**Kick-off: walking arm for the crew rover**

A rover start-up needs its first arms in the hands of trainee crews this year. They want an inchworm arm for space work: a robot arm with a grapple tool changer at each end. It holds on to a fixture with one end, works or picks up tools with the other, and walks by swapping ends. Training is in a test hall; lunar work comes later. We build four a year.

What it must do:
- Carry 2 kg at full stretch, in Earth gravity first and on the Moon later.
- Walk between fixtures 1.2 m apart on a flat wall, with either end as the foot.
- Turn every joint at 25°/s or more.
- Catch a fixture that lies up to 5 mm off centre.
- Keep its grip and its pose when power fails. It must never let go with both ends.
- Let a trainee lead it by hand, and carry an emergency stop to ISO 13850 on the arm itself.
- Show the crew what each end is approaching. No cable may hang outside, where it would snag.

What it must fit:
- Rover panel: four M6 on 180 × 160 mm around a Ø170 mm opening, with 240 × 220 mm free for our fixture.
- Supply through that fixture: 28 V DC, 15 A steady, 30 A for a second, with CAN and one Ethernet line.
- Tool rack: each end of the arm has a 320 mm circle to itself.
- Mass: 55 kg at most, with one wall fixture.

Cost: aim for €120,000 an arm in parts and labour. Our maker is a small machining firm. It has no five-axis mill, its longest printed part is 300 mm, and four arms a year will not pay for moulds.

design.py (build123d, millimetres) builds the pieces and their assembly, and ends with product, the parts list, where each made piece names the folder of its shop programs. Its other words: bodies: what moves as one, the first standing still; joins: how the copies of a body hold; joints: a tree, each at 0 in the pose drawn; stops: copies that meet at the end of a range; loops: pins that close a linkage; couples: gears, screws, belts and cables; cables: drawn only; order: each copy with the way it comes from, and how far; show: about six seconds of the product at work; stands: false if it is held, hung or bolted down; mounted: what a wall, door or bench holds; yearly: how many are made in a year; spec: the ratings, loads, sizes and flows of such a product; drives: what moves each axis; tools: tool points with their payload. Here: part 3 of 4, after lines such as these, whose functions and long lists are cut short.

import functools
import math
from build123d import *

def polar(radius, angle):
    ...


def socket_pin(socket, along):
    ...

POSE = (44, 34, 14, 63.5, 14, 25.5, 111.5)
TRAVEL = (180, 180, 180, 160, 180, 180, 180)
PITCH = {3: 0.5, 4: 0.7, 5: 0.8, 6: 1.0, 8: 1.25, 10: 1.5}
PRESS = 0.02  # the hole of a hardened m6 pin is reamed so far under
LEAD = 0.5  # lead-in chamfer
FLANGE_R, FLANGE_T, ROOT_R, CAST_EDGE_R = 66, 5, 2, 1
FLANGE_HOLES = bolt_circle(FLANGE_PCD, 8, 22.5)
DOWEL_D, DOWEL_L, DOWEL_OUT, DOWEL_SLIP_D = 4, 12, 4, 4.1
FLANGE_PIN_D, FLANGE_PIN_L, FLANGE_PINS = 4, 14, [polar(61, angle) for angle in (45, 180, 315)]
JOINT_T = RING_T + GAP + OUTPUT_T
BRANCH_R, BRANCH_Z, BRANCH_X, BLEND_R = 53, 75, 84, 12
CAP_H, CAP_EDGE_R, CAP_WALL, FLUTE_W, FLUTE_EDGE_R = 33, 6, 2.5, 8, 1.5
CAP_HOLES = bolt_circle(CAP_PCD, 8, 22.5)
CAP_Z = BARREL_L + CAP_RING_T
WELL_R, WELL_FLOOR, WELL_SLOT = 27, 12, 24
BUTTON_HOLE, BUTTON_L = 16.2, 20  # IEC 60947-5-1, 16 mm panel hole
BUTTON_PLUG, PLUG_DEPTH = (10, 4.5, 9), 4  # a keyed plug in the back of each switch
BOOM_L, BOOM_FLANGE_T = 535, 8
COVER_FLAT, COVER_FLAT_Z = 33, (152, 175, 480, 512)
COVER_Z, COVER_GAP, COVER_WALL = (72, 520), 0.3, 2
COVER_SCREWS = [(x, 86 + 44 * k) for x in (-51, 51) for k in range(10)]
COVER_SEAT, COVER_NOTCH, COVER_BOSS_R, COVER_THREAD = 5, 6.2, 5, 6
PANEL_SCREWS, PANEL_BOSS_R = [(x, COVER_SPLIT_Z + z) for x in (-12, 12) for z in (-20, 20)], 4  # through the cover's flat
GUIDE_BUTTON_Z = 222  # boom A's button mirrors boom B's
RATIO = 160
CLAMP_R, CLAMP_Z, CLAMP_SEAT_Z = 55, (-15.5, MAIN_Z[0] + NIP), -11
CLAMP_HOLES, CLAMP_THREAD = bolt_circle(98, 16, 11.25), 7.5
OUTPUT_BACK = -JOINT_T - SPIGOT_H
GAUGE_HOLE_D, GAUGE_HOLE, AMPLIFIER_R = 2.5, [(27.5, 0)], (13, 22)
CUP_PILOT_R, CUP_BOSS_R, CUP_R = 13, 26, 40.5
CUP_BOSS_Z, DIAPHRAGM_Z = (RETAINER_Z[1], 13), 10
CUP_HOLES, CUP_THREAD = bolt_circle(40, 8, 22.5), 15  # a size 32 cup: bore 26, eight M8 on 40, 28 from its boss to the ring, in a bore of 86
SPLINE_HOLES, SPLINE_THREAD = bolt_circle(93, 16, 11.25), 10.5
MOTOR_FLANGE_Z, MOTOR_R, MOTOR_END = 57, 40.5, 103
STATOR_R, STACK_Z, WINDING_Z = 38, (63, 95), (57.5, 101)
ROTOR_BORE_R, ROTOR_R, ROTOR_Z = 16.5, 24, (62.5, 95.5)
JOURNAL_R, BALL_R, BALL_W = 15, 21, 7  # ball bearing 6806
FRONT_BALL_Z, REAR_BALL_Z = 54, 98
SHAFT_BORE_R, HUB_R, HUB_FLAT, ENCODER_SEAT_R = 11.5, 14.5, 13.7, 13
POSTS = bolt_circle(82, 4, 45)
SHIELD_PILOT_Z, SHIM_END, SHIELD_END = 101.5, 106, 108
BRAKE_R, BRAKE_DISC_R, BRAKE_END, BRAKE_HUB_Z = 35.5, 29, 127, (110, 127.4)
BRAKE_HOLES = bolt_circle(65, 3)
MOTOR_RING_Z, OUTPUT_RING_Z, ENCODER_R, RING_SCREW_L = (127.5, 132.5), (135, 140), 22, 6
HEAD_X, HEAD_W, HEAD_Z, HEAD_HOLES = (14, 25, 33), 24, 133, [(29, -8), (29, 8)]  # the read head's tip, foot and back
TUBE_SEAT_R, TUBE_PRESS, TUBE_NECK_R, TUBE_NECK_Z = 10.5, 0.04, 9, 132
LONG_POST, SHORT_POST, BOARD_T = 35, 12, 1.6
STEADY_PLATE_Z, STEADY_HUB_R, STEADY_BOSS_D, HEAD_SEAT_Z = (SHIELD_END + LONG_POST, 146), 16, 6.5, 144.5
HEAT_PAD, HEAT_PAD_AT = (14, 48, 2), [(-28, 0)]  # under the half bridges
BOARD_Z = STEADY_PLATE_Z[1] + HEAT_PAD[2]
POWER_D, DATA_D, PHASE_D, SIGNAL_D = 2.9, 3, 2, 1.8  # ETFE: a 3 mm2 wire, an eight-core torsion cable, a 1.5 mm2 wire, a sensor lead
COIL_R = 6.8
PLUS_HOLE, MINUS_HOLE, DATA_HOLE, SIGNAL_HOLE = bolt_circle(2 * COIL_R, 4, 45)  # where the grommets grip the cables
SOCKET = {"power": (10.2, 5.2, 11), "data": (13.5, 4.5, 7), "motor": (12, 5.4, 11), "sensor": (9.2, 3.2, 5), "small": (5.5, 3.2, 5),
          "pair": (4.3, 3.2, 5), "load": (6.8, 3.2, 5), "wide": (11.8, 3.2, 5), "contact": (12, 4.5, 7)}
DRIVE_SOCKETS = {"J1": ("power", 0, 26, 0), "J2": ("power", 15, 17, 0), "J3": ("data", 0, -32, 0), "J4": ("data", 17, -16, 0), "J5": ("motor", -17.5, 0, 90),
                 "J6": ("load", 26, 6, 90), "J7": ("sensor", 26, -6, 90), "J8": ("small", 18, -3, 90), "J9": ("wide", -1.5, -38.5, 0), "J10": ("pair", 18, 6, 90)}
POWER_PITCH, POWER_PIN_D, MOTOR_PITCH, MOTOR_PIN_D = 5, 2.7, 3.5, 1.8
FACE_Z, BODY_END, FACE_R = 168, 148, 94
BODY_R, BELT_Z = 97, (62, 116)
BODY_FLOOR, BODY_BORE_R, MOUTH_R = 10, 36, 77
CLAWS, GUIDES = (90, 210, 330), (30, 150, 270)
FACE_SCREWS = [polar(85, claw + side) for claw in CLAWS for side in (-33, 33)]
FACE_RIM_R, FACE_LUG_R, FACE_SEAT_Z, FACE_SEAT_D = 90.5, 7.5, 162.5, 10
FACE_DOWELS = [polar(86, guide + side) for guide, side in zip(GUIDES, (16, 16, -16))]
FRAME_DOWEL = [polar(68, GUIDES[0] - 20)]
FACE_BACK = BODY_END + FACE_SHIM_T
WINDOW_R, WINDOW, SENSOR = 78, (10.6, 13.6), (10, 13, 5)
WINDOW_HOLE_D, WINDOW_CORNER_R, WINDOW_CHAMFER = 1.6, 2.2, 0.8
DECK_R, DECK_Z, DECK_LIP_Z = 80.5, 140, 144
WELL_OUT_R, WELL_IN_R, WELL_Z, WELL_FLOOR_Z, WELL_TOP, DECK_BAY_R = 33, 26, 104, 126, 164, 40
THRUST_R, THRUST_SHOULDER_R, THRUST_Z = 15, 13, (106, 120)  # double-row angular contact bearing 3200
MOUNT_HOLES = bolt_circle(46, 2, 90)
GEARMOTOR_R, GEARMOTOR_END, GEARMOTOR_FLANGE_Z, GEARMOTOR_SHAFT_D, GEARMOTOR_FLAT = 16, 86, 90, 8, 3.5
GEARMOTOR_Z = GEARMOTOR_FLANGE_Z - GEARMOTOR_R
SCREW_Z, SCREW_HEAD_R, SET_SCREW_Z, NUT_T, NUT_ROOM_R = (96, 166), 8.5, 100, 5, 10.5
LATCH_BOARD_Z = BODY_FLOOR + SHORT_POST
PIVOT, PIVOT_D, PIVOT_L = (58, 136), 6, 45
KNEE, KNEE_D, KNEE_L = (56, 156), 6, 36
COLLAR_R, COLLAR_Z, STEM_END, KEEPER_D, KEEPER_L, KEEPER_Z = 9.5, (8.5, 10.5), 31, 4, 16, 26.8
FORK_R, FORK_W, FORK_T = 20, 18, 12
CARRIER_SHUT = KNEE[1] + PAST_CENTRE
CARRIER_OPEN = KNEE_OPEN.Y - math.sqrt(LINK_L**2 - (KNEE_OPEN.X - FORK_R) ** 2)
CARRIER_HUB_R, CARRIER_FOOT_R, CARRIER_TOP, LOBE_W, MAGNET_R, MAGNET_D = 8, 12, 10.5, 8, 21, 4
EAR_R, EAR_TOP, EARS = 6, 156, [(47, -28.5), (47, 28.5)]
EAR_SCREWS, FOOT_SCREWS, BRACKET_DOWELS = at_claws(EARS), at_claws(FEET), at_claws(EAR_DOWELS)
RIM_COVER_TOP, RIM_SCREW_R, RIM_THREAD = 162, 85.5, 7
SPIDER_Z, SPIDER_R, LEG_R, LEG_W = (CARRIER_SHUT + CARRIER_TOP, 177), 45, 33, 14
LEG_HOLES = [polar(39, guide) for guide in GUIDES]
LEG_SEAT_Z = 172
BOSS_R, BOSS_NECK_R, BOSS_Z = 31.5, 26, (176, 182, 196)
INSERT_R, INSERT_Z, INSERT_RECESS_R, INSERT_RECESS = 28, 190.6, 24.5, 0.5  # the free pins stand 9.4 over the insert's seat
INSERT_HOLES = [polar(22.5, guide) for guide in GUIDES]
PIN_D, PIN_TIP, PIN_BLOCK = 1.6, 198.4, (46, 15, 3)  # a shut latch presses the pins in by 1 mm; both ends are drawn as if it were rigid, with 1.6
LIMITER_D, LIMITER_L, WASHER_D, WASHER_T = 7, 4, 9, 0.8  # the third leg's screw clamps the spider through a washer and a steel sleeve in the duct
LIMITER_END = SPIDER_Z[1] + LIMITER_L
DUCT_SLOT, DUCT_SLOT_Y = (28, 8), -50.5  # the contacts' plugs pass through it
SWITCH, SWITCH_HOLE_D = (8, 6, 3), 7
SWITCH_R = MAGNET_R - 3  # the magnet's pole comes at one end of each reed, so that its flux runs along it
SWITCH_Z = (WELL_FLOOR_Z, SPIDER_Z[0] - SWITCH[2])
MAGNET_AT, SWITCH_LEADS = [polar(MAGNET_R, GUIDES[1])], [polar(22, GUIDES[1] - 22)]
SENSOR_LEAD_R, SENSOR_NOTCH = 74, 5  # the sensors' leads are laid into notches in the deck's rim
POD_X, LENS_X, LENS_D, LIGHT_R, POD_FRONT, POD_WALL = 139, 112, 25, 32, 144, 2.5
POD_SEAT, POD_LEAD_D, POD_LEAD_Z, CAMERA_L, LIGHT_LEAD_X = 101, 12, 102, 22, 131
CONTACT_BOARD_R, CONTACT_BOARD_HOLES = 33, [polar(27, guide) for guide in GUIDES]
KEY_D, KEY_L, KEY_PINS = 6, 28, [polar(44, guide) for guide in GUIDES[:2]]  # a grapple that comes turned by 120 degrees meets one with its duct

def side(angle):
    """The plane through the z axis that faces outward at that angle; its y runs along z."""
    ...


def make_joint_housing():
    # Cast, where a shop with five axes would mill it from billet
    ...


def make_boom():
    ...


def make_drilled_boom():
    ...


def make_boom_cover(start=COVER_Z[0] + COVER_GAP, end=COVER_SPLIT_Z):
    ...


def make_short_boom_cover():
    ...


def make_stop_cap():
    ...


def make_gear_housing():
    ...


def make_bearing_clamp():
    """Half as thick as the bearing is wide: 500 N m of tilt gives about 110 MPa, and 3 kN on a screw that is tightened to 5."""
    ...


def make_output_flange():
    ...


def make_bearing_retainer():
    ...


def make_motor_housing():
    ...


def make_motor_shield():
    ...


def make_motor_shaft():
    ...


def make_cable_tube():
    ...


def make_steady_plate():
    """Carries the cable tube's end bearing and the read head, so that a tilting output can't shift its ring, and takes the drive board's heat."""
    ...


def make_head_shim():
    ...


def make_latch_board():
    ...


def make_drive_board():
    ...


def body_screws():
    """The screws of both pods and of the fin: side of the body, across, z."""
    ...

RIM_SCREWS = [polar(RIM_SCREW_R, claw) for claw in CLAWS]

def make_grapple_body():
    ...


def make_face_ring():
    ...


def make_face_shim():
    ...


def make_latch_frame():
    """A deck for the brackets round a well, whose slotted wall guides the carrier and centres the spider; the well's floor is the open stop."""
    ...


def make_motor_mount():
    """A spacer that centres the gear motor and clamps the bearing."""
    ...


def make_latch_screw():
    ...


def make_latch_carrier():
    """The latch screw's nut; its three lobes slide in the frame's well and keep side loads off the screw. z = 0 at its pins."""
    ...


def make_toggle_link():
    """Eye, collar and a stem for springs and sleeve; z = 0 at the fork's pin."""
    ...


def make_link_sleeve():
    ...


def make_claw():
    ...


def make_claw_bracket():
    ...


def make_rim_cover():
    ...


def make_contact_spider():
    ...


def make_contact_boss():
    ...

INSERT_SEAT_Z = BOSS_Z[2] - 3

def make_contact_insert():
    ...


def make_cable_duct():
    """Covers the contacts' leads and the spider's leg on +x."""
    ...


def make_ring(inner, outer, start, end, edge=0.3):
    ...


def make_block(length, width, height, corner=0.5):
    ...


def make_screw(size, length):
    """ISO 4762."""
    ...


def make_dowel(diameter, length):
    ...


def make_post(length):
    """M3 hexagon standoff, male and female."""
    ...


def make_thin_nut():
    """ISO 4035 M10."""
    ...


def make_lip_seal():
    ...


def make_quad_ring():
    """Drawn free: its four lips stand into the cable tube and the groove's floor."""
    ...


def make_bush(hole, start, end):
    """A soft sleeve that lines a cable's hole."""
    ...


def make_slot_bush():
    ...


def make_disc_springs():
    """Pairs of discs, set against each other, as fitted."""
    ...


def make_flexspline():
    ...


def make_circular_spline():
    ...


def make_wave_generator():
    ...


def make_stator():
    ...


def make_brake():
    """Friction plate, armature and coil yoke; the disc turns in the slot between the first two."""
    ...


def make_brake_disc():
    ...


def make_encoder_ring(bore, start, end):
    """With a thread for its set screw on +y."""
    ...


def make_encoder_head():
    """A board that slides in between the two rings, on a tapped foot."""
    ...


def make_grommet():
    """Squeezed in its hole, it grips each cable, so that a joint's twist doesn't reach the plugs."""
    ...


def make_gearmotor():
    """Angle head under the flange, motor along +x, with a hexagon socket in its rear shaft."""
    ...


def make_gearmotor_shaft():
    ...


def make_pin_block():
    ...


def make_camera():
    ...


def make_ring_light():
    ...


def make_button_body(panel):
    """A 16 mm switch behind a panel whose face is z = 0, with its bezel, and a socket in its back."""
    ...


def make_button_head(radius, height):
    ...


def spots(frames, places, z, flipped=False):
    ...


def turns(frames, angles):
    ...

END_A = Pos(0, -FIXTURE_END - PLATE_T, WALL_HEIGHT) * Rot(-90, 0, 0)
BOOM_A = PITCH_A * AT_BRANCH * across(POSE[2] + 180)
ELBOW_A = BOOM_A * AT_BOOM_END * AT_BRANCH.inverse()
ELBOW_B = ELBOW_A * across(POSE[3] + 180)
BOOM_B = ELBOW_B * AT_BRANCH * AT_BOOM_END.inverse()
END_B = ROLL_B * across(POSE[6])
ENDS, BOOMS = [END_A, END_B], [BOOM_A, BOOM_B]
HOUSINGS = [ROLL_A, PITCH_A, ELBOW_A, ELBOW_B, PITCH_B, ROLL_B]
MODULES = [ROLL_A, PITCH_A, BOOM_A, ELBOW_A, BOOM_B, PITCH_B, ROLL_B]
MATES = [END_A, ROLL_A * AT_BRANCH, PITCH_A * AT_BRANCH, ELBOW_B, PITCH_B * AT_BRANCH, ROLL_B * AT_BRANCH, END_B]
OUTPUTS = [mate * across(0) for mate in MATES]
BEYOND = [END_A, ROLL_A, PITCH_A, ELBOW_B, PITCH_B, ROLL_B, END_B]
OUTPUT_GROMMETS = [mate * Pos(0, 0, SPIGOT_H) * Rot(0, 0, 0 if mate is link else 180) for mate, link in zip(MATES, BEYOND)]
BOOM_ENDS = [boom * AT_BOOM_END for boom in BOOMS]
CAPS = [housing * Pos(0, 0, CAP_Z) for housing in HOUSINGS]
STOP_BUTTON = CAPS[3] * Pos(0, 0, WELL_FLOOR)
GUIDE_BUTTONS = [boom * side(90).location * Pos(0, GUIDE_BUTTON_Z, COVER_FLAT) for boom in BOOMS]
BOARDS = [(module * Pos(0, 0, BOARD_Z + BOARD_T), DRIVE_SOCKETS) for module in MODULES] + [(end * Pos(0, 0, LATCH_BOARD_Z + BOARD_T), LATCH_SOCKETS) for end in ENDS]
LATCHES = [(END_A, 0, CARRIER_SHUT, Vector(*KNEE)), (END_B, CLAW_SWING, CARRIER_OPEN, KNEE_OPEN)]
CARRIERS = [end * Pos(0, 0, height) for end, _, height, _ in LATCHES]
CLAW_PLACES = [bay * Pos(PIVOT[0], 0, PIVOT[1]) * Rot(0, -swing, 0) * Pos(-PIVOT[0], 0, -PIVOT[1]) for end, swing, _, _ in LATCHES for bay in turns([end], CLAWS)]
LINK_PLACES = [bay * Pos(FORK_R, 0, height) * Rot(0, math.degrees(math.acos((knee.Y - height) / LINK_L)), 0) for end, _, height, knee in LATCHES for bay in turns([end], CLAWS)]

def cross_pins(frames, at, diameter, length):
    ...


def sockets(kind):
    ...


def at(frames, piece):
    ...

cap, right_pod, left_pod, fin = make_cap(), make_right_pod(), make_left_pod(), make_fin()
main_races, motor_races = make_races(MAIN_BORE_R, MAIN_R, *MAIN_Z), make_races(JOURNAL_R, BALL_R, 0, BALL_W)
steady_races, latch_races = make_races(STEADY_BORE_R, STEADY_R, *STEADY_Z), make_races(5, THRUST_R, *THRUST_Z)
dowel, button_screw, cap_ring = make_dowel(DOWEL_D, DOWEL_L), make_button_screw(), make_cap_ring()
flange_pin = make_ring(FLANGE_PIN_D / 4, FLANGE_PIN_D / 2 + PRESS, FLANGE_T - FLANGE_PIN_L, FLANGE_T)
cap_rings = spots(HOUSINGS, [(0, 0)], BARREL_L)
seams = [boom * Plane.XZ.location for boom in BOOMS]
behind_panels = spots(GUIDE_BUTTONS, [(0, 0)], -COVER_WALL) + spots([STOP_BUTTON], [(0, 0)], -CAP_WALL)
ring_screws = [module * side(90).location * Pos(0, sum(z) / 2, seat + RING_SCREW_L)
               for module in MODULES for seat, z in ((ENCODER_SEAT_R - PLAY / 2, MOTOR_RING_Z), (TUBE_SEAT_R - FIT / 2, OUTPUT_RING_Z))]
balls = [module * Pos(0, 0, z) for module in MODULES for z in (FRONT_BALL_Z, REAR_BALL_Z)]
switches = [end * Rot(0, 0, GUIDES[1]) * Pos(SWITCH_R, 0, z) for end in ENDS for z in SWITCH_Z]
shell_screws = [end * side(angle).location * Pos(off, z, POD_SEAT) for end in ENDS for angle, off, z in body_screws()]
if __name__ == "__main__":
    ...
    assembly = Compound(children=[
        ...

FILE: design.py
        *at(spots([END_A], CONTACT_BOARD_HOLES, PIN_TIP, True), button_screw),  # Contact board screw
        *at(HOUSINGS, make_joint_housing()),  # Joint housing
        *at(cap_rings[:3] + cap_rings[4:], cap_ring),  # Cap ring
        cap_rings[3] * cap_ring,  # Black cap ring-1
        *at(CAPS[:3], cap),  # White cap
        CAPS[3] * make_stop_cap(),  # Stop cap-1
        *at(CAPS[4:], cap),  # Black cap
        *at(spots(CAPS, CAP_HOLES, CAP_WALL), make_screw(3, 16)),  # Cap screw
        STOP_BUTTON * make_button_body(CAP_WALL),  # Stop switch-1
        STOP_BUTTON * make_button_head(16, 21),  # Stop button-1
        BOOM_A * make_boom(),  # Boom-1
        BOOM_B * make_drilled_boom(),  # Drilled boom-1
        *at(BOOMS, make_boom_cover()),  # Boom cover
        *at(BOOMS, make_short_boom_cover()),  # Short boom cover
        *at(spots(seams, COVER_SCREWS, -COVER_SEAT, True), make_screw(3, 10)),  # Cover screw
        *at(spots(seams, PANEL_SCREWS, -COVER_FLAT, True), make_screw(3, 8)),  # Panel screw
        *at(GUIDE_BUTTONS, make_button_body(COVER_WALL)),  # Guide switch
        *at(GUIDE_BUTTONS, make_button_head(14, 18)),  # Guide button
        *at(behind_panels, make_ring(8, 11, -3, 0)),  # Button nut
        *at(spots(behind_panels, [(0, 0)], PLUG_DEPTH - BUTTON_L - BUTTON_PLUG[2]), make_block(*BUTTON_PLUG)),  # Button plug
        *at(spots(BOOM_ENDS, FLANGE_HOLES, FLANGE_T), make_screw(4, 12)),  # Boom screw
        *at(spots(BOOM_ENDS, FLANGE_PINS, LEAD), flange_pin),  # Boom dowel
        *at(MODULES, make_gear_housing()),  # Gear housing
        *at(spots(MODULES, FLANGE_HOLES, FLANGE_T), make_screw(4, 12)),  # Module screw
        *at(spots(MODULES, FLANGE_PINS, 0), flange_pin),  # Module dowel
        *at(MODULES, main_races[0]),  # Output bearing outer ring
        *at(OUTPUTS, main_races[1]),  # Output bearing inner ring
        *at(MODULES, make_bearing_clamp()),  # Bearing clamp
        *at(spots(MODULES, CLAMP_HOLES, CLAMP_SEAT_Z, True), make_screw(4, 8)),  # Clamp screw
        *at(MODULES, make_lip_seal()),  # Lip seal
        *at(OUTPUTS, make_output_flange()),  # Output flange
        *at(spots(MATES[1:-1], FLANGE_HOLES, FLANGE_T), make_screw(4, 12)),  # Link screw
        *at(spots(MATES, FLANGE_PINS, 0), flange_pin),  # Link dowel
        *at(OUTPUTS, make_ring(CUP_BOSS_R + 0.5, CUP_R - 3, DIAPHRAGM_Z - 0.4, DIAPHRAGM_Z, 0.1)),  # Torque gauges
        *at(OUTPUTS, make_ring(*AMPLIFIER_R, OUTPUT_BACK - BOARD_T, OUTPUT_BACK, 0.1)),  # Torque amplifier
        *at(OUTPUTS, make_bearing_retainer()),  # Bearing retainer
        *at(OUTPUTS, make_flexspline()),  # Flexspline
        *at(spots(OUTPUTS, CUP_HOLES, CUP_BOSS_Z[1]), make_screw(8, 25)),  # Flexspline screw
        *at(MODULES, make_circular_spline()),  # Circular spline
        *at(MODULES, make_wave_generator()),  # Wave generator
        *at(MODULES, make_motor_housing()),  # Motor housing
        *at(spots(MODULES, SPLINE_HOLES, MOTOR_FLANGE_Z), make_screw(4, 30)),  # Motor screw
        *at(MODULES, make_stator()),  # Stator
        *at(MODULES, make_ring(ROTOR_BORE_R, ROTOR_R, *ROTOR_Z)),  # Rotor
        *at(MODULES, make_motor_shaft()),  # Motor shaft
        *at(MODULES, make_quad_ring()),  # Shaft seal
        *at(balls, motor_races[0]),  # Motor bearing outer ring
        *at(balls, motor_races[1]),  # Motor bearing inner ring
        *at(MODULES, make_ring(BALL_R - 2.5, BALL_R - 0.1, REAR_BALL_Z + BALL_W, SHIM_END, 0.1)),  # Bearing shim
        *at(MODULES, make_motor_shield()),  # Motor shield
        *at(MODULES, make_brake()),  # Brake
        *at(MODULES, make_brake_disc()),  # Brake disc
        *at(spots(MODULES, BRAKE_HOLES, BRAKE_END), make_screw(3, 25)),  # Brake screw
        *at(spots(MODULES, POSTS, SHIELD_END), make_post(LONG_POST)),  # Long standoff
        *at(MODULES, make_encoder_ring(ENCODER_SEAT_R, *MOTOR_RING_Z)),  # Motor encoder ring
        *at(MODULES, make_encoder_ring(TUBE_SEAT_R, *OUTPUT_RING_Z)),  # Output encoder ring
        *at(ring_screws, make_ring(0, 1.5, -RING_SCREW_L, 0)),  # Ring screw
        *at(OUTPUTS, make_cable_tube()),  # Cable tube
        *at(MODULES, steady_races[0]),  # Steady bearing outer ring
        *at(OUTPUTS, steady_races[1]),  # Steady bearing inner ring
        *at(MODULES, make_steady_plate()),  # Steady plate
        *at(MODULES, make_encoder_head()),  # Encoder head
        *at(MODULES, make_head_shim()),  # Head shim
        *at(spots(MODULES, HEAD_HOLES, HEAD_SEAT_Z), button_screw),  # Head screw
        *at(spots(MODULES, HEAT_PAD_AT, STEADY_PLATE_Z[1]), make_block(*HEAT_PAD)),  # Heat pad
        *at(spots(MODULES, [(0, 0)], BOARD_Z), make_drive_board()),  # Drive board
        *at(spots(MODULES, POSTS, BOARD_Z + BOARD_T), make_screw(3, 12)),  # Plate screw
        *at(spots(ENDS, POSTS, BODY_FLOOR), make_post(SHORT_POST)),  # Short standoff
        *at(spots(ENDS, [(0, 0)], LATCH_BOARD_Z), make_latch_board()),  # Latch board
        *at(spots(ENDS, POSTS, LATCH_BOARD_Z + BOARD_T), make_screw(3, 6)),  # Board screw
        *sockets("power"),  # Power socket
        *sockets("data"),  # Data socket
        *sockets("motor"),  # Motor socket
        *sockets("sensor"),  # Sensor socket
        *sockets("small"),  # Small socket
        *sockets("pair"),  # Pair socket
        *sockets("load"),  # Load socket
        *sockets("wide"),  # Wide socket
        *sockets("contact"),  # Contact socket
        *at([board for board, _ in BOARDS] + OUTPUT_GROMMETS, make_grommet()),  # Grommet
        *at(ENDS, make_grapple_body()),  # Grapple body
        *at(spots(ENDS, FLANGE_HOLES, BODY_FLOOR), make_screw(4, 16)),  # Grapple screw
        *at(spots([turned_end * side(0).location for turned_end in turns(ENDS, (0, 180))], [(0, POD_LEAD_Z)], BODY_R), make_bush(POD_LEAD_D, -6, 1)),  # Pod lead bush
        *at(ENDS, make_latch_frame()),  # Latch frame
        *at(spots(ENDS, [(0, DUCT_SLOT_Y)], 0), make_slot_bush()),  # Contact lead bush
        *at(spots(ENDS, SWITCH_LEADS, 0), make_bush(SWITCH_HOLE_D, WELL_Z, WELL_FLOOR_Z - 1)),  # Switch lead bush
        *at(ENDS, latch_races[0]),  # Latch bearing outer ring
        *at(ENDS, latch_races[1]),  # Latch bearing inner ring
        *at(ENDS, make_latch_screw()),  # Latch screw
        *at(spots(ENDS, [(0, 0)], THRUST_Z[1]), make_thin_nut()),  # Bearing nut
        *at(ENDS, make_motor_mount()),  # Motor mount
        *at(spots(ENDS, MOUNT_HOLES, GEARMOTOR_FLANGE_Z, True), make_screw(5, 25)),  # Mount screw
        *at(ENDS, make_gearmotor()),  # Latch motor
        *at(ENDS, make_gearmotor_shaft()),  # Latch motor shaft
        *at(spots([end * side(180).location for end in ENDS], [(0, SET_SCREW_Z)], SCREW_HEAD_R), make_ring(0, 2.5, GEARMOTOR_FLAT - SCREW_HEAD_R, 0)),  # Set screw
        *at(CARRIERS, make_latch_carrier()),  # Latch carrier
        *at(spots(CARRIERS, MAGNET_AT, -FORK_T / 2), make_dowel(MAGNET_D, FORK_T)),  # Magnet
        *at(switches, make_block(*SWITCH)),  # Latch switch
        *at(LINK_PLACES, make_toggle_link()),  # Toggle link
        *at(spots(LINK_PLACES, [(0, 0)], COLLAR_Z[1]), make_disc_springs()),  # Disc springs
        *at(LINK_PLACES, make_link_sleeve()),  # Link sleeve
        *cross_pins(LINK_PLACES, (0, KEEPER_Z), KEEPER_D + 2 * PRESS, KEEPER_L),  # Keeper pin
        *cross_pins(turns(CARRIERS, CLAWS), (FORK_R, 0), KNEE_D, FORK_W),  # Fork pin
        *at(CLAW_PLACES, make_claw()),  # Claw
        *cross_pins(CLAW_PLACES, KNEE, KNEE_D, KNEE_L),  # Knee pin
        *at(turns(ENDS, CLAWS), make_claw_bracket()),  # Claw bracket
        *cross_pins(turns(ENDS, CLAWS), PIVOT, PIVOT_D, PIVOT_L),  # Pivot pin
        *at(spots(ENDS, BRACKET_DOWELS, DECK_Z), dowel),  # Bracket dowel
        *at(spots(ENDS, EAR_SCREWS, EAR_TOP), make_screw(5, 16)),  # Bracket screw
        *at(spots(ENDS, FOOT_SCREWS, DECK_Z, True), make_screw(5, 16)),  # Foot screw
        *at(turns(ENDS, CLAWS), make_rim_cover()),  # Rim cover
        *at(spots(ENDS, RIM_SCREWS, RIM_COVER_TOP), make_screw(3, 20)),  # Rim screw
        *at(spots(ENDS, FACE_DOWELS, FACE_BACK + DOWEL_OUT - DOWEL_L), dowel),  # Face dowel
        *at(spots(ENDS, FRAME_DOWEL, FACE_BACK + DOWEL_OUT - DOWEL_L), dowel),  # Frame dowel
        *at(ENDS, make_face_shim()),  # Face shim
        *at(ENDS, make_face_ring()),  # Face ring

        *at(spots(ENDS, FACE_SCREWS, FACE_SEAT_Z), make_screw(5, 25)),  # Face screw
        *at(spots(turns(ENDS, GUIDES), [(WINDOW_R, 0)], BODY_END), make_block(*SENSOR, WINDOW_CORNER_R)),  # Seating sensor
        *at(ENDS, make_contact_spider()),  # Contact spider
        *at(spots(ENDS, LEG_HOLES[:2], LEG_SEAT_Z), make_screw(4, 30)),  # Spider screw
        *at(turns(ENDS, GUIDES[2:]), make_cable_duct()),  # Cable duct
        *at(spots(ENDS, LEG_HOLES[2:], SPIDER_Z[1]), make_ring(2.15, LIMITER_D / 2, 0, LIMITER_L, 0.1)),  # Duct sleeve
        *at(spots(ENDS, LEG_HOLES[2:], LIMITER_END), make_ring(2.15, WASHER_D / 2, 0, WASHER_T, 0.05)),  # Duct washer
        *at(spots(ENDS, LEG_HOLES[2:], LIMITER_END + WASHER_T), make_screw(4, 40)),  # Duct screw
        *at(ENDS, make_contact_boss()),  # Contact boss
        *at(ENDS, make_contact_insert()),  # Contact insert
        *at(ENDS, make_pin_block()),  # Contact pins
        *at(spots(ENDS, INSERT_HOLES, INSERT_SEAT_Z), make_screw(3, 25)),  # Insert screw
        END_A * right_pod,  # White right pod-1
        END_A * left_pod,  # White left pod-1
        END_A * fin,  # White fin-1
        END_B * right_pod,  # Black right pod-1
        END_B * left_pod,  # Black left pod-1
        END_B * fin,  # Black fin-1
        *at(shell_screws, make_screw(3, 12)),  # Pod screw
        *at(spots(turns(ENDS, (0, 180)), [(LENS_X, 0)], POD_FRONT), make_camera()),  # Camera
        *at(turns(ENDS, (0, 180)), make_ring_light()),  # Ring light
    ])


# ---- Copies by name, and points and ways in the product's frame


def copies(name, index, count=1):
    """The copies of that piece in set number index (from 0), of count copies a set."""
    return [f"{name}-{index * count + k + 1}" for k in range(count)]


def one(name, index):
    return copies(name, index)[0]


def point(frame, *xyz):
    return [round(v, 3) for v in (frame * Pos(*xyz)).position]


def way(frame, *xyz):
    return [round(v, 6) for v in (frame * Pos(*xyz)).position - frame.position]


def put(names, frame=None, direction=(0, 0, 1), travel=30):
    step = {"put": [names] if isinstance(names, str) else names}
    return step if frame is None else {**step, "from": way(frame, *direction), "travel": travel}


def group(name, steps, frame, direction, travel):
    return [{"group": name, "steps": steps}, put("@" + name, frame, direction, travel)]


def board_sockets(index):
    """The sockets on board number index."""
    kinds = [[sort for sort, *_ in table.values()] for _, table in BOARDS]
    return [f"{kind.capitalize()} socket-{sum(k.count(kind) for k in kinds[:index]) + n + 1}" for kind in SOCKET for n in range(kinds[index].count(kind))]


UP, DOWN = (0, 0, 1), (0, 0, -1)
AXES = ["J1 roll", "J2 pitch", "J3 roll", "J4 elbow", "J5 roll", "J6 pitch", "J7 roll"]
LINKS = ["grapple A", "roll housing A", "pitch housing A", "boom A", "boom B", "pitch housing B", "roll housing B", "grapple B"]
HOUSING_LINKS, BOOM_LINKS, END_LINKS = LINKS[1:7], LINKS[3:5], [LINKS[0], LINKS[7]]
MODULE_LINKS, OUTPUT_LINKS = LINKS[1:4] + LINKS[3:7], LINKS[:3] + LINKS[4:]
BOOM_NAMES = ["Boom-1", "Drilled boom-1"]
HOUSING_NAMES = copies("Joint housing", 0, len(HOUSINGS))
SHELL_NAMES = [*HOUSING_NAMES[:2], BOOM_NAMES[0], HOUSING_NAMES[2], BOOM_NAMES[1], *HOUSING_NAMES[4:]]
MATE_NAMES = ["Grapple body-1", *HOUSING_NAMES[:2], *HOUSING_NAMES[3:], "Grapple body-2"]
CAP_NAMES = ["White cap-1", "White cap-2", "White cap-3", "Stop cap-1", "Black cap-1", "Black cap-2"]
CAP_RING_NAMES = ["Cap ring-1", "Cap ring-2", "Cap ring-3", "Black cap ring-1", "Cap ring-4", "Cap ring-5"]
bodies, joins, joints, couples, loops, drives, stops = {link: [] for link in LINKS}, [], [], [], [], [], []


def add_to(body, index, *names):
    """Adds set number index of each piece; a piece with several copies a set stands as (name, count)."""
    for name in names:
        bodies.setdefault(body, []).extend(copies(name, index) if isinstance(name, str) else copies(name[0], index, name[1]))


def hinge(name, on, moves, frame, at=(0, 0, 0), axis=UP, **more):
    joints.append({"name": name, "type": "hinge", "on": on, "moves": moves, "at": point(frame, *at), "axis": way(frame, *axis), **more})


def board_steps(index, board, frame, body):
    """A board with its sockets and grommet."""
    bodies[body] += [board, *board_sockets(index), one("Grommet", index)]
    joins.extend([[socket, board, "solder"] for socket in board_sockets(index)] + [[one("Grommet", index), board, "press"]])
    return group(f"board {index + 1}", [put(board), put(board_sockets(index), frame), put(one("Grommet", index), frame)], frame, UP, 150)


# ---- The seven drive modules: 7.8 and 12.5 A give 2.35 and 3.75 N m at the motor, and by 160:1 at 75% 280 and 450 N m; 750 rpm gives 28 degrees a second.
# Stretched level with its payload, the arm asks 60 N m of J1 or J2 on the Moon, and on Earth 360: short-time duty, which the winding's thermistor ends.
# The brake holds 510 N m at the joint. The wave generator thrusts 280 N either way, so the motor's bearings are shimmed against their shoulders.
# The torque gauges lie on the flexspline's diaphragm, which carries all of the torque and none of the tilt; their lead's hole is sealed with silicone.
# For service the steady bearing is drawn off; the encoder rings, brake, motor and gear then come apart by their screws.


def module_steps(j):
    frame, fixed, output, rotor = MODULES[j], MODULE_LINKS[j], OUTPUT_LINKS[j], f"rotor {j + 1}"

    def n(name):
        return one(name, j)

    outers, inners, ring_screws = [copies(name, j, 2) for name in ("Motor bearing outer ring", "Motor bearing inner ring", "Ring screw")]
    add_to(fixed, j, "Gear housing", ("Module screw", 8), ("Module dowel", 3), "Output bearing outer ring", "Bearing clamp", ("Clamp screw", len(CLAMP_HOLES)), "Lip seal",
           "Circular spline", "Motor housing", ("Motor screw", len(SPLINE_HOLES)), "Stator", ("Motor bearing outer ring", 2), "Bearing shim", "Motor shield", "Brake",
           ("Brake screw", 3), ("Long standoff", 4), "Steady bearing outer ring", "Steady plate", "Encoder head", "Head shim", ("Head screw", 2), "Heat pad",
           ("Plate screw", 4))
    add_to(output, j, "Output flange", "Output bearing inner ring", ("Link dowel", 3), "Torque gauges", "Torque amplifier", "Bearing retainer", "Flexspline",
           ("Flexspline screw", 8), "Cable tube", "Output encoder ring", "Steady bearing inner ring")
    add_to(rotor, j, "Motor shaft", "Shaft seal", "Rotor", "Wave generator", ("Motor bearing inner ring", 2), "Brake disc", "Motor encoder ring")
    bodies[output] += [one("Grommet", len(BOARDS) + j), ring_screws[1]]
    bodies[rotor].append(ring_screws[0])
    joins.extend([[n(a), n(b), how] for a, b, how in (
        ("Output bearing inner ring", "Output flange", "press"), ("Lip seal", "Bearing clamp", "press"), ("Stator", "Motor housing", "glue"),
        ("Rotor", "Motor shaft", "glue"), ("Wave generator", "Motor shaft", "press"), ("Cable tube", "Output flange", "press"),
        ("Steady bearing inner ring", "Cable tube", "press"), ("Torque gauges", "Flexspline", "glue"), ("Torque amplifier", "Output flange", "glue"))])
    joins.extend([[inner, n("Motor shaft"), "press"] for inner in inners] + [[one("Grommet", len(BOARDS) + j), n("Output flange"), "press"]])
    for name, flanges in (("Module dowel", (n("Gear housing"), SHELL_NAMES[j])), ("Link dowel", (n("Output flange"), MATE_NAMES[j]))):
        joins.extend([pin, flange, "press"] for pin in copies(name, j, 3) for flange in flanges)
    joins.append([n("Heat pad"), n("Steady plate"), "glue"])
    parent = MATES[j] if fixed == LINKS[j + 1] else frame
    hinge(AXES[j], LINKS[j], LINKS[j + 1], parent, (0, 0, -JOINT_T / 2), range=[-TRAVEL[j] - POSE[j], TRAVEL[j] - POSE[j]])
    hinge(f"motor {j + 1}", fixed, rotor, frame, (0, 0, sum(ROTOR_Z) / 2))
    couples.append({"follows": f"motor {j + 1}", "drive": AXES[j], "ratio": -RATIO, "between": [n("Wave generator"), n("Flexspline")], "unit": True})
    drives.append({"joint": AXES[j], "by": [n("Stator"), n("Rotor")], "rated": 280, "peak": 450, "speed": 28, "brake": True})
    shaft = [put(n("Motor shaft")), put(n("Shaft seal"), frame, DOWN), put([outers[0], inners[0]], frame, DOWN), put(n("Rotor"), frame, UP, 75),
             put([outers[1], inners[1]], frame, UP, 40)]
    motor = [put(n("Motor housing")), put(n("Stator"), frame, UP, 50), *group(f"shaft {j + 1}", shaft, frame, UP, 70), put(n("Bearing shim"), frame),
             put(n("Motor shield"), frame, UP, 40), put(copies("Long standoff", j, 4), frame, UP, 40), put(n("Wave generator"), frame, DOWN),
             put([n("Brake"), n("Brake disc")], frame), put(copies("Brake screw", j, 3), frame, UP, 35), put(n("Motor encoder ring"), frame),
             put(ring_screws[0], frame, (0, 1, 0), 45)]
    flange = [put(n("Output flange")), put(copies("Link dowel", j, 3), frame, DOWN)]  # pinned on an anvil, before it goes into its bearing
    if MATES[j] is ELBOW_B:  # this housing has no drive in it, and is pressed on there too
        flange += [put(MATE_NAMES[j], ELBOW_B), *flange_screw_steps("Link screw", j - 1, ELBOW_B)]
    return [
        put(n("Gear housing")), put(copies("Module dowel", j, 3), frame, DOWN), put([n("Output bearing outer ring"), n("Output bearing inner ring")], frame, DOWN),
        *group(f"seal {j + 1}", [put(n("Bearing clamp")), put(n("Lip seal"), frame)], frame, DOWN, 15), put(copies("Clamp screw", j, len(CLAMP_HOLES)), frame, DOWN),
        *group(f"output {j + 1}", flange, frame, DOWN, 30), put(n("Bearing retainer"), frame, UP, 40),
        *group(f"cup {j + 1}", [put(n("Flexspline")), put(n("Torque gauges"), frame, DOWN)], frame, UP, 30),
        put(copies("Flexspline screw", j, 8), frame, UP, 65), put(n("Circular spline"), frame),
        *group(f"motor {j + 1}", motor, frame, UP, 20), put(copies("Motor screw", j, len(SPLINE_HOLES)), frame, UP, 120), put(n("Cable tube"), frame, UP, 165),
        put(n("Output encoder ring"), frame), put([n("Steady bearing outer ring"), n("Steady bearing inner ring")], frame), put(n("Steady plate"), frame),
        put(n("Encoder head"), frame, (1, 0, 0)), put(n("Head shim"), frame, (1, 0, 0)), put(copies("Head screw", j, 2), frame),
        put(ring_screws[1], frame, (0, 1, 0), 45), put(n("Heat pad"), frame),
        *board_steps(j, n("Drive board"), frame, fixed), put(copies("Plate screw", j, 4), frame),
        put([n("Torque amplifier"), one("Grommet", len(BOARDS) + j)], frame, DOWN, CAP_Z if MATES[j] is ELBOW_B else 30)]


def flange_screw_steps(name, index, frame):
    """Each screw is brought in from the side, past the housing's other leg; crosswise they draw the flange down on its pins.

    All are set to 3.5 N m by a torque wrench with a short-leg hexagon insert, since the other leg stands over some of the heads.
    """
    return [{"put": [screw], "path": [way(frame, 0, 0, 12.1), way(frame, 0, math.copysign(50, y), 0)]} for screw, (_, y) in zip(copies(name, index, 8), FLANGE_HOLES)]


def link_steps(j):
    """A housing or boom with its module in it."""
    return [put(SHELL_NAMES[j]), *group(f"module {j + 1}", module_steps(j), MODULES[j], DOWN, 170), *flange_screw_steps("Module screw", j, MODULES[j])]


# ---- The two latches: 2.7 and 3.9 N m on an M10 screw at 23% give 2600 and 3750 N, of which the toggles ask 2300; 120 rpm gives 3 mm a second.
# Screw, lobes, pins and springs run in PFPE grease with MoS2; the lips and the hooks' undersides have a bonded MoS2 film.
# The reed for 'shut' sees 28 mT; it closes 4 mm before the stop and opens at 5.3, where the claws still pull. The motor creeps from a reed to its stop.
# The claws' 14.4 kN keeps the whole land shut up to 630 N m, and 540 at worst; the stretched arm puts 490 on it.


def latch_steps(e):
    frame, hand, tag = ENDS[e], END_LINKS[e], "AB"[e]

    def n(name):
        return one(name, e)

    add_to(hand, e, "Latch frame", "Latch bearing outer ring", "Motor mount", ("Mount screw", 2), "Latch motor", ("Latch switch", 2), ("Bracket dowel", 6),
           ("Claw bracket", 3), ("Pivot pin", 3), ("Bracket screw", 6), "Contact spider", ("Spider screw", 2), "Cable duct", "Duct screw", "Contact boss", "Contact insert",
           "Contact pins", ("Insert screw", 3), "Contact lead bush", "Switch lead bush", ("Foot screw", 6), "Frame dowel", ("Seating sensor", 3), "Duct sleeve",
           "Duct washer")
    add_to(f"screw {tag}", e, "Latch screw", "Latch bearing inner ring", "Bearing nut", "Latch motor shaft", "Set screw")
    add_to(f"carrier {tag}", e, "Latch carrier", "Magnet", ("Fork pin", 3))
    opened, locked = copies("Latch switch", e, 2)
    bushes, dowels = [n("Contact lead bush"), n("Switch lead bush")], [n("Frame dowel"), *copies("Bracket dowel", e, 6)]
    sensors = [opened, *copies("Seating sensor", e, 3)]
    joins.extend([piece, n("Latch frame"), "press"] for piece in bushes + dowels)
    joins.extend([sensor, n("Latch frame"), "glue"] for sensor in sensors)
    joins.extend([[n("Magnet"), n("Latch carrier"), "glue"], [locked, n("Contact spider"), "glue"]])
    stroke = [height - LATCHES[e][2] for height in (CARRIER_OPEN, CARRIER_SHUT)]
    hinge(f"screw {tag}", hand, f"screw {tag}", frame, (0, 0, sum(THRUST_Z) / 2), DOWN)
    joints.append({"name": f"latch {tag}", "type": "slide", "on": hand, "moves": f"carrier {tag}", "at": point(CARRIERS[e], 0, 0, 0), "axis": way(frame, *UP),
                   "range": [round(s, 2) for s in stroke]})
    stops.extend({"joint": f"latch {tag}", "at": round(s, 2), "between": [n("Latch carrier"), n(stop)]} for s, stop in zip(stroke, ("Latch frame", "Contact spider")))
    couples.append({"follows": f"screw {tag}", "drive": f"latch {tag}", "ratio": 360 / PITCH[10], "between": [n("Latch screw"), n("Latch carrier")]})
    drives.append({"joint": f"latch {tag}", "by": [n("Latch motor"), n("Latch motor shaft")], "rated": 2600, "peak": 3750, "speed": 3})
    linkage = [put(n("Latch carrier")), put(n("Magnet"), frame)]
    for k, bay in enumerate(turns([frame], CLAWS)):
        link, springs, sleeve, keeper, claw, bracket, fork_pin, knee_pin, pivot_pin = [
            one(name, 3 * e + k) for name in ("Toggle link", "Disc springs", "Link sleeve", "Keeper pin", "Claw", "Claw bracket", "Fork pin", "Knee pin", "Pivot pin")]
        link_body, claw_body, along = f"link {tag}{k + 1}", f"claw {tag}{k + 1}", LINK_PLACES[3 * e + k]
        bodies.update({link_body: [link, springs, sleeve, keeper], claw_body: [claw, knee_pin]})
        joins.extend([[fork_pin, n("Latch carrier"), "press"], [keeper, sleeve, "press"], [knee_pin, claw, "press"], [pivot_pin, bracket, "press"]])
        hinge(link_body, f"carrier {tag}", link_body, along, axis=(0, 1, 0))
        hinge(claw_body, hand, claw_body, bay, (PIVOT[0], 0, PIVOT[1]), (0, 1, 0))
        loops.append({"between": [link_body, claw_body], "at": point(CLAW_PLACES[3 * e + k], KNEE[0], 0, KNEE[1]), "axis": way(bay, 0, 1, 0)})
        strut = [put(link), put(springs, along), put(sleeve, along), put(keeper, along, (0, 1, 0))]  # pinned while a vice squeezes it
        linkage += [*group(link_body, strut, along, UP, 30), put(fork_pin, bay, (0, 1, 0), 40), put(claw, along), put(knee_pin, bay, (0, 1, 0), 45),
                    put(bracket, bay, (1, 0, 0), 45), put(pivot_pin, bay, (0, 1, 0), 50)]
    screw = [put(n("Latch screw")), put([n("Latch bearing outer ring"), n("Latch bearing inner ring")], frame, UP, 65), put(n("Bearing nut"), frame, UP, 50)]
    contacts = [put(n("Contact spider")), put(locked, frame, DOWN), put(n("Contact boss"), frame),
                put(n("Contact pins"), frame), put(n("Contact insert"), frame), put(copies("Insert screw", e, 3), frame, UP, 35)]
    return [
        put(n("Latch frame")), put(dowels, frame), put(sensors, frame, UP, 45), put(bushes, frame, DOWN, 50),
        *group(f"screw {tag}", screw, frame, DOWN, 65),
        *group(f"linkage {tag}", linkage, frame, UP, 50),  # turning the screw draws the carrier down
        put(copies("Foot screw", e, 6), frame, DOWN, 70), put(copies("Bracket screw", e, 6), frame, UP, 60),
        put(n("Motor mount"), frame, DOWN), put([n("Latch motor"), n("Latch motor shaft")], frame, DOWN), put(copies("Mount screw", e, 2), frame, DOWN, 70),
        put(n("Set screw"), frame, (-1, 0, 0)), *group(f"contacts {tag}", contacts, frame, UP, 60), put(copies("Spider screw", e, 2), frame, UP, 60),
        put(n("Cable duct"), frame, UP, 60), put(n("Duct sleeve"), frame), put(n("Duct washer"), frame), put(n("Duct screw"), frame, UP, 60)]


def grapple_steps(e):
    """All that goes into and onto a grapple's body, once that sits on its joint.

    The pods are plugged through the open mouth; so is the latch, while it hangs above that on its leads' spare length.
    """
    frame, hand, tag, colour = ENDS[e], END_LINKS[e], "AB"[e], ("White", "Black")[e]
    add_to(hand, e, "Grapple body", ("Grapple screw", 8), ("Rim cover", 3), ("Rim screw", 3), "Face ring", ("Face screw", 6), ("Face dowel", 3), "Face shim",
           ("Pod screw", len(body_screws())), ("Camera", 2), ("Ring light", 2), ("Pod lead bush", 2), ("Short standoff", 4), ("Board screw", 4))
    add_to(hand, 0, f"{colour} right pod", f"{colour} left pod", f"{colour} fin")
    joins.extend([pin, one("Grapple body", e), "press"] for pin in copies("Face dowel", e, 3))
    steps = [put(copies("Short standoff", e, 4), frame, UP, 150),
             *board_steps(len(MODULES) + e, one("Latch board", e), frame, hand), put(copies("Board screw", e, 4), frame, UP, 150)]
    for bush, x in zip(copies("Pod lead bush", e, 2), (1, -1)):
        joins.append([bush, one("Grapple body", e), "press"])
        steps.append(put(bush, frame, (x, 0, 0)))
    for pod, camera, light, angle in zip((f"{colour} right pod-1", f"{colour} left pod-1"), copies("Camera", e, 2), copies("Ring light", e, 2), (-30, -150)):
        joins.extend([[camera, pod, "glue"], [light, pod, "glue"]])
        steps += group(pod[:-2].lower(), [put(pod), put(camera, frame), put(light, frame)], frame, (*polar(1, angle), 0), 60)
    steps.append(put(f"{colour} fin-1", frame, (0, 1, 0)))
    steps += [put(screw, frame, (*polar(1, angle), 0), 55) for screw, (angle, _, _) in zip(copies("Pod screw", e, len(body_screws())), body_screws())]
    under_the_rim = [way(frame, 0, 0, 40), way(frame, -14, 0, 0), way(frame, 0, 0, 70)]  # the motor reaches further out than the mouth
    steps += [{"group": f"latch {tag}", "steps": latch_steps(e)}, {"put": [f"@latch {tag}"], "path": under_the_rim}]
    for cover, screw, bay in zip(copies("Rim cover", e, 3), copies("Rim screw", e, 3), turns([frame], CLAWS)):
        steps += [put(cover, bay, (1, 0, 0), 40), {"put": [screw], "path": [way(bay, 0, 0, 21), way(bay, 30, 0, 0)]}]
    return steps + [put(one("Face shim", e), frame, UP, 60), put(one("Face ring", e), frame, UP, 60), put(copies("Face screw", e, 6), frame, UP, 65)]


# ---- Covers, caps and the whole order of assembly


def cover_steps(b):
    """The board's leads and the guide switch are plugged at the hand hole, and the cover goes on over it."""
    frame, out, inward = BOOMS[b], (0, 1, 0), (0, -1, 0)
    add_to(BOOM_LINKS[b], b, "Boom cover", "Short boom cover", ("Cover screw", len(COVER_SCREWS)), ("Panel screw", len(PANEL_SCREWS)), "Guide switch", "Guide button",
           "Button nut", "Button plug", ("Boom screw", 8), ("Boom dowel", 3))
    bodies[BOOM_LINKS[b]].append(BOOM_NAMES[b])
    joins.extend([pin, flange, "press"] for pin in copies("Boom dowel", b, 3) for flange in (BOOM_NAMES[b], HOUSING_NAMES[2 + b]))
    joins.append([one("Button plug", b), one("Guide switch", b), "press"])
    cover = [put(one("Boom cover", b)), put([one("Guide switch", b), one("Guide button", b)], frame, out), put(one("Button nut", b), frame, inward, 45),
             put(one("Button plug", b), frame, inward)]
    return [*group(f"cover {b + 1}", cover, frame, out, 70), put(one("Short boom cover", b), frame, out, 70),
            put(copies("Cover screw", b, len(COVER_SCREWS)) + copies("Panel screw", b, len(PANEL_SCREWS)), frame, out, 70)]


def cap_steps(h):
    frame, cap = HOUSINGS[h], [put(CAP_NAMES[h], HOUSINGS[h])]
    add_to(HOUSING_LINKS[h], h, "Joint housing", ("Cap screw", 8))
    bodies[HOUSING_LINKS[h]] += [CAP_RING_NAMES[h], CAP_NAMES[h]]
    if frame is ELBOW_B:
        bodies[HOUSING_LINKS[h]] += ["Stop switch-1", "Stop button-1", "Button nut-3", "Button plug-3"]
        joins.append(["Button plug-3", "Stop switch-1", "press"])
        # The stop lead goes in with boom B's harness; its loop lets the plug be drawn out of the housing to meet the cap
        switch = [put(["Stop switch-1", "Stop button-1"], frame, UP, 50), put("Button nut-3", frame, DOWN), put("Button plug-3", frame, DOWN)]
        cap = group("stop cap", [put(CAP_NAMES[h]), *switch], frame, UP, 30)
    return [put(CAP_RING_NAMES[h], frame), *cap, put(copies("Cap screw", h, 8), frame, UP, 50)]


def half_steps(e, links):
    """Half of the arm, from its grapple's body inward, so that each flange that takes pins lies on an anvil."""
    tag, (roll, pitch, boom) = "AB"[e], ((0, 1, 2), (6, 5, 4))[e]
    steps = [put(one("Grapple body", e)), put(copies("Face dowel", e, 3), ENDS[e])]
    steps += [*group(f"roll {tag}", links[roll], ENDS[e], DOWN, 30), put(copies("Grapple screw", e, 8), ENDS[e], UP, 160)]
    for name, j in (("pitch", pitch), ("boom", boom)):
        steps += [*group(f"{name} {tag}", links[j], MATES[j], DOWN, 30), *flange_screw_steps("Link screw", j - 1, MATES[j])]
    return steps + [put(copies("Boom dowel", e, 3), BOOMS[e])]


def arm_steps():
    for k, link in enumerate(OUTPUT_LINKS[1:-1]):
        add_to(link, k, ("Link screw", 8))
    links = [link_steps(j) for j in range(len(MODULES))]
    steps = half_steps(0, links)
    steps += [*group("elbow", links[3], BOOM_A, UP, 30), *flange_screw_steps("Boom screw", 0, BOOM_ENDS[0])]
    steps += [*group("half B", half_steps(1, links), BOOM_B, DOWN, 30), *flange_screw_steps("Boom screw", 1, BOOM_ENDS[1])]
    steps += [step for e in range(len(ENDS)) for step in grapple_steps(e)]
    return steps + [step for h in range(len(HOUSINGS)) for step in cap_steps(h)] + [step for b in range(len(BOOMS)) for step in cover_steps(b)]


def fixture_steps():
    # Latch A stands open while grapple and fixture meet, and is then driven shut. The fixture counts with grapple A's body
    keys = copies("Key pin", 0, len(KEY_PINS))
    joins.extend([["Base socket-1", "Contact board-1", "solder"]] + [[key, "Wall plate-1", "press"] for key in keys])
    plate = [put("Wall plate-1"), put(keys, END_A, DOWN), *group("contact board", [put("Contact board-1"), put("Base socket-1", END_A)], END_A, DOWN, 30),
             put(copies("Contact board screw", 0, 3), END_A, DOWN)]
    fixture = [put("Fixture ring-1"), put(copies("Strike plate", 0, 3), END_A), put(copies("Strike screw", 0, 6), END_A), *group("plate", plate, END_A, UP, 30),
               put(copies("Fixture screw", 0, 6), END_A)]
    return group("fixture", fixture, END_A, UP, 50)


order = arm_steps() + fixture_steps()

# ---- Cables

PLUS, MINUS, DATA, PHASE = (POWER_D, "red rubber"), (POWER_D, "black rubber"), (DATA_D, "grey rubber"), (PHASE_D, "orange rubber")
VIDEO, SIGNAL, THIN = (2.5, "blue rubber"), (SIGNAL_D, "black rubber"), (1.2, "white rubber")
PAIR = [((0.9, "red rubber"), 0.5), ((0.9, "black rubber"), -0.5)]  # two single wires, and how far each lies off their way
# Each bus: its hole in the grommets, its place along the sockets, the socket toward the tube and the one onward
BUSES = [(PLUS, PLUS_HOLE, POWER_PITCH / 2, "J1", "J2"), (MINUS, MINUS_HOLE, -POWER_PITCH / 2, "J1", "J2"), (DATA, DATA_HOLE, 0, "J3", "J4")]
BEND = 3.6  # radius, in diameters
BUS_RISER_X, LEAD_RISER_X = 42.5, 39.5
GROMMET_Z = (BOARD_Z - 3, OUTPUT_BACK + 5)
COIL_TURNS, COIL_EASE, COIL_POINTS = 5, 24, 40  # whole turns at least; the length over which the helix sets in
SPARE_R, SPARE_Z = 68, 36  # of the loops of spare lead over a latch board
STOP_LOOP, GUIDE_LOOP = (38, 30), (-15, 320)  # to the side, and to which z: each leaves a hand's length to spare behind its button
cables = []


def run(body, frame, kind, corners):
    """Points along straight runs from corner to corner, each corner rounded."""
    corners, radius = [Vector(corner) for corner in corners], BEND * kind[0]
    ways = [(b - a).normalized() for a, b in zip(corners, corners[1:])]
    marks = [(corners[0], ways[0])]
    for corner, before, after in zip(corners[1:], ways, ways[1:]):
        half = math.radians(before.get_angle(after)) / 2
        reach, crown = radius * math.tan(half), corner + (after - before).normalized() * (radius / math.cos(half) - radius)
        marks += [(corner - before * reach, before), (crown, (before + after).normalized()), (corner + after * reach, after)]
    return [[body, point(frame, *place), way(frame, *heading)] for place, heading in marks + [(corners[-1], ways[-1])]]


def lay(kind, *legs):
    marks = [mark for leg in legs for mark in leg]
    apart = [b for a, b in zip(marks, marks[1:-1]) if min(math.dist(a[1], b[1]), math.dist(b[1], marks[-1][1])) > 0.5]
    cables.append({"d": kind[0], "finish": kind[1], "through": [marks[0], *apart, marks[-1]]})


def mouth_of(board, socket, along=0):
    """Where a wire enters a socket of board number board."""
    table = BOARDS[board][1]
    return *socket_pin(table[socket], along), (BOARD_Z if board < len(MODULES) else LATCH_BOARD_Z) + BOARD_T + SOCKET[table[socket][0]][2]


def into(board, socket, kind, start, along=0):
    """The corners of an arch that rises at start and comes down into a socket."""
    x, y, mouth = mouth_of(board, socket, along)
    crown = mouth + BEND * kind[0]
    return [(*start, crown), (x, y, crown), (x, y, mouth)]


def coil(j, socket, kind, start, twist, along=0):
    """From a drive board down the cable tube as one start of a four-start helix, 0.3 m long; a joint's half turn twists it by about 100 degrees."""
    first, length = math.degrees(math.atan2(start[1], start[0])), GROMMET_Z[0] - GROMMET_Z[1]
    eased = 2 * COIL_EASE / math.pi

    def wound(depth):
        return eased * (1 - math.cos(depth / eased)) if depth < COIL_EASE else eased + depth - COIL_EASE

    def place(t):
        share = wound(min(t, 1 - t) * length) / wound(length / 2) / 2
        return Vector(*polar(COIL_R, first + twist * (share if t < 0.5 else 1 - share)), GROMMET_Z[0] - t * length)

    marks = run(MODULE_LINKS[j], MODULES[j], kind, into(j, socket, kind, start, along)[::-1] + [place(0)])
    for t in (k / COIL_POINTS for k in range(1, COIL_POINTS + 1)):
        heading = (place(t + 0.001) - place(t - 0.001)).normalized()
        marks.append([(MODULE_LINKS if t < 0.5 else OUTPUT_LINKS)[j], point(MODULES[j], *place(t)), way(MODULES[j], *heading)])
    return marks


def module_cables(j):
    frame, body, output, beyond = MODULES[j], MODULE_LINKS[j], OUTPUT_LINKS[j], BEYOND[j]
    x, y, _ = way(frame.inverse() * beyond, 0, 1, 0)
    twist = 360 * COIL_TURNS + math.degrees(math.atan2(-x, y)) % 360
    for kind, (x, y), along, inward, onward in BUSES:
        if beyond is ELBOW_B:
            last = run(output, beyond, kind, [(-x, y, FLANGE_T), (-x, y, BRANCH_Z + x), (BRANCH_X, y, BRANCH_Z + x)])
            last += run(output, BOOM_B, kind, down_boom(j + 1, onward, (x, y), along))
        elif output in END_LINKS:
            last = run(output, beyond, kind, [(-x, y, FLANGE_T), *into(len(MODULES), inward, kind, (-x, y), along)])
        else:
            last = run(output, beyond, kind, up_branch(onward, kind, (-x, y), along))
        lay(kind, coil(j, inward, kind, (x, y), twist, along), last)
    turn, crown, pads_z = math.degrees(math.atan2(*SIGNAL_HOLE[::-1])) + twist, OUTPUT_BACK - 9, OUTPUT_BACK - BOARD_T
    bore, amplifier = polar(COIL_R, turn), polar(AMPLIFIER_R[1] - 1.5, turn)
    lay(SIGNAL, coil(j, "J8", SIGNAL, SIGNAL_HOLE, twist), run(output, frame, SIGNAL, [(*bore, OUTPUT_BACK), (*bore, crown), (*amplifier, crown), (*amplifier, pads_z)]))
    hole, amplifier = GAUGE_HOLE[0], (sum(AMPLIFIER_R) / 2, 0)
    lay(THIN, run(output, OUTPUTS[j], THIN, [(*hole, DIAPHRAGM_Z - 0.4), (*hole, crown + 2), (*amplifier, crown + 2), (*amplifier, pads_z)]))
    for kind, socket, y, along in [(PHASE, "J5", 2.5 * k, MOTOR_PITCH * k) for k in (-1, 0, 1)] + [(THIN, "J10", 5, 0)]:
        riser = (-LEAD_RISER_X, y)
        lay(kind, run(body, frame, kind, [(4 - STATOR_R, y, WINDING_Z[1] - 0.2), (*riser, SHIELD_END + 3), *into(j, socket, kind, riser, along)]))
    for socket, x, z in (("J6", BRAKE_R - 0.5, BRAKE_END - 10), ("J7", HEAD_X[2], HEAD_Z + 1.5)):
        y = DRIVE_SOCKETS[socket][2]
        lay(SIGNAL, run(body, frame, SIGNAL, [(x, y, z), (LEAD_RISER_X, y, z + 4), *into(j, socket, SIGNAL, (LEAD_RISER_X, y))]))


def up_branch(socket, kind, start, along):
    """In at a housing's branch, and up beside the motor to its board."""
    z, riser = BRANCH_Z + start[0], (BUS_RISER_X, start[1] + 0.6 * along)
    return [(BRANCH_X - FLANGE_T, start[1], z), (*riser, z), *into(0, socket, kind, riser, along)]


def down_boom(board, socket, start, along=0):
    """From a boom's elbow end to its board."""
    x, y, mouth = mouth_of(board, socket, along)
    return [(*start, BOOM_L - 10), (*start, BOOM_L - 60), (x, y, BOOM_L - 90), (x, y, mouth)]


def boom_cables():
    for kind, (x, y), along, _, onward in BUSES:
        lay(kind, run(BOOM_LINKS[0], BOOM_A, kind, down_boom(2, onward, (-x, y), along)[::-1]), run(BOOM_LINKS[0], ELBOW_A, kind, up_branch(onward, kind, (-x, y), along)))
    plug_end = BUTTON_L + BUTTON_PLUG[2] - PLUG_DEPTH
    stop, above, (slack, low) = CAP_Z + WELL_FLOOR - CAP_WALL - plug_end, BRANCH_Z + 12, STOP_LOOP
    loop = [(0, 0, stop), (0, 0, stop - 15), (-15, slack, stop - 15), (-15, slack, low), (-30, -slack + 10, low), (-30, -slack + 10, above), (20, 0, above)]
    lay(DATA, run(BOOM_LINKS[1], ELBOW_B, DATA, [*loop, (BRANCH_X, 0, above)]), run(BOOM_LINKS[1], BOOM_B, DATA, down_boom(4, "J9", (above - BRANCH_Z, 0), -0.5)))
    for body, boom, board in zip(BOOM_LINKS, BOOMS, (2, 4)):
        (x, y, mouth), back, (aside, far) = mouth_of(board, "J9", 4), COVER_FLAT - COVER_WALL - plug_end, GUIDE_LOOP
        loop = [(0, back, GUIDE_BUTTON_Z), (0, 0, GUIDE_BUTTON_Z), (aside, 0, far), (aside, -20, far), (x, y, mouth + 25), (x, y, mouth)]
        for wire, off in PAIR:
            lay(wire, run(body, boom * Pos(off, 0, 0), wire, loop))


def grapple_cables(e):
    def lead(kind, socket, rise, *corners, along=0, off=0):
        """Down from the last corner, and the long way round the body to the socket, which leaves a hand's length to spare."""
        x, y, mouth = mouth_of(len(MODULES) + e, socket, along)
        z, start = SPARE_Z + rise, math.degrees(math.atan2(corners[-1][1], corners[-1][0]))
        sweep = (math.degrees(math.atan2(y, x)) - start) % 360
        sweep -= 360 * (sweep < 180)
        count = round(abs(sweep) / 60)
        spare = [(*polar(SPARE_R, start + sweep * k / count), z) for k in range(1, count)]
        lay(kind, run(END_LINKS[e], ENDS[e] * Pos(0, off, 0), kind, [*corners, (*corners[-1][:2], z), *spare, (x, y, z), (x, y, mouth)]))

    under_boss = BOSS_Z[0] - 5
    for (kind, _, along, _, socket), pins, x, rise in zip(BUSES, ((17, -2), (13, -3), (-17, -1)), (11.7, 8.7, -10), (10, 13, 16)):
        lead(kind, socket, rise, (*pins, INSERT_Z - PIN_BLOCK[2]), (*pins, under_boss), (x, -BOSS_NECK_R, under_boss), (x, DUCT_SLOT_Y, under_boss), along=along)
    lead(DATA, "J5", 7, (GEARMOTOR_END - 16, -GEARMOTOR_R, GEARMOTOR_Z), (GEARMOTOR_END - 16, -2 * GEARMOTOR_R, GEARMOTOR_Z))
    for sign, camera, light in ((1, "J6", "J8"), (-1, "J7", "J9")):
        high, low = POD_LEAD_Z + 2, POD_LEAD_Z - 2
        lead(VIDEO, camera, 4, (sign * LENS_X, 0, POD_FRONT - CAMERA_L), (sign * LENS_X, 0, high), (sign * 75, 0, high), (sign * 52, 26, high))
        for wire, off in PAIR:
            lead(wire, light, 2, (sign * LIGHT_LEAD_X, 0, POD_FRONT), (sign * LIGHT_LEAD_X, 0, low), (sign * 80, 0, low), (sign * 64, 22, low), off=off)
    for guide, socket in zip(GUIDES, ("J10", "J11", "J12")):
        lead(THIN, socket, 0.5, (*polar(SENSOR_LEAD_R, guide), BODY_END))
    flank, (x, y) = tuple(Vector(SWITCH_R, -SWITCH[1] / 2).rotate(Axis.Z, GUIDES[1]))[:2], SWITCH_LEADS[0]
    for z, shift, socket in zip(SWITCH_Z, (-0.5, 0.5), ("J13", "J14")):
        for wire, off in PAIR:
            lead(wire, socket, shift - 1.5, (*flank, z + 1.5), (x + shift, y, z + 1.5 - shift), off=off)


for index in range(len(MODULES)):
    module_cables(index)
boom_cables()
for index in range(len(ENDS)):
    grapple_cables(index)


def made(folder, material, finish, **more):
    return {"folder": folder, "material": material, "finish": finish, **more}


def bought(name, grams, finish="steel", material="steel", **more):
    return {"bought": name, "grams": grams, "finish": finish, "material": material, **more}


def screw_of(size):
    """Class 12.9, zinc flake coated. Screws, standoffs and the latch's nut all go in with medium thread locker; those that bear on nylon get 0.15 N m."""
    return {"bought": f"ISO4762 {size}", "finish": "zinc steel"}


def pin_of(diameter, length):
    return bought(f"hardened dowel pin ISO 8734, {diameter} m6 x {length}", round(0.00785 * math.pi * diameter**2 / 4 * length, 1), material="bearing steel 100Cr6")


def thread(male, size, start, end, pitch=None, at=(0, 0)):
    return {"male": male, "d": size, "pitch": pitch or PITCH[size], "from": [*at, start], "to": [*at, end]}


def set_screw_thread(bore, start, end):
    return {"male": False, "d": 3, "pitch": PITCH[3], "from": [0, bore, (start + end) / 2], "to": [0, ENCODER_R, (start + end) / 2]}


AL_CAST, AL_6061, AL_7075 = "aluminium A356", "aluminium 6061-T6", "aluminium 7075-T6"
WHITE, WHITE_PLASTIC, BLACK_PLASTIC, NICKEL = "#e6e4e0 paint", "#eeedea plastic", "#1c1c1e plastic", "nickel"
# Cup, teeth and wave bearing are the stock set's. Its 110 mm ring can't lie in a 110 mm barrel, so the ring is ordered at 101 mm with a collar on each face;
# the motor housing's floor, on one collar and sixteen screws, keeps it as round as the stock ring
GEAR = "strain wave gear set, high-torque cup type, size 32, 160:1, 281 N m average, 484 N m peak"
MOTOR = "frameless brushless motor 76 x 44 with thermistor, 28 V 185 W, 0.3 N m/A, 2.35 N m, 3.75 N m peak at 12.5 A"
BRAKE = "spring-applied brake 71 x 19, 24 V 6 W, 3.2 N m"
STEADY_BEARING, LATCH_BEARING = "ball bearing 6704-2RS 20 x 27 x 4", "double-row angular contact ball bearing 3200-2RS 10 x 30 x 14"
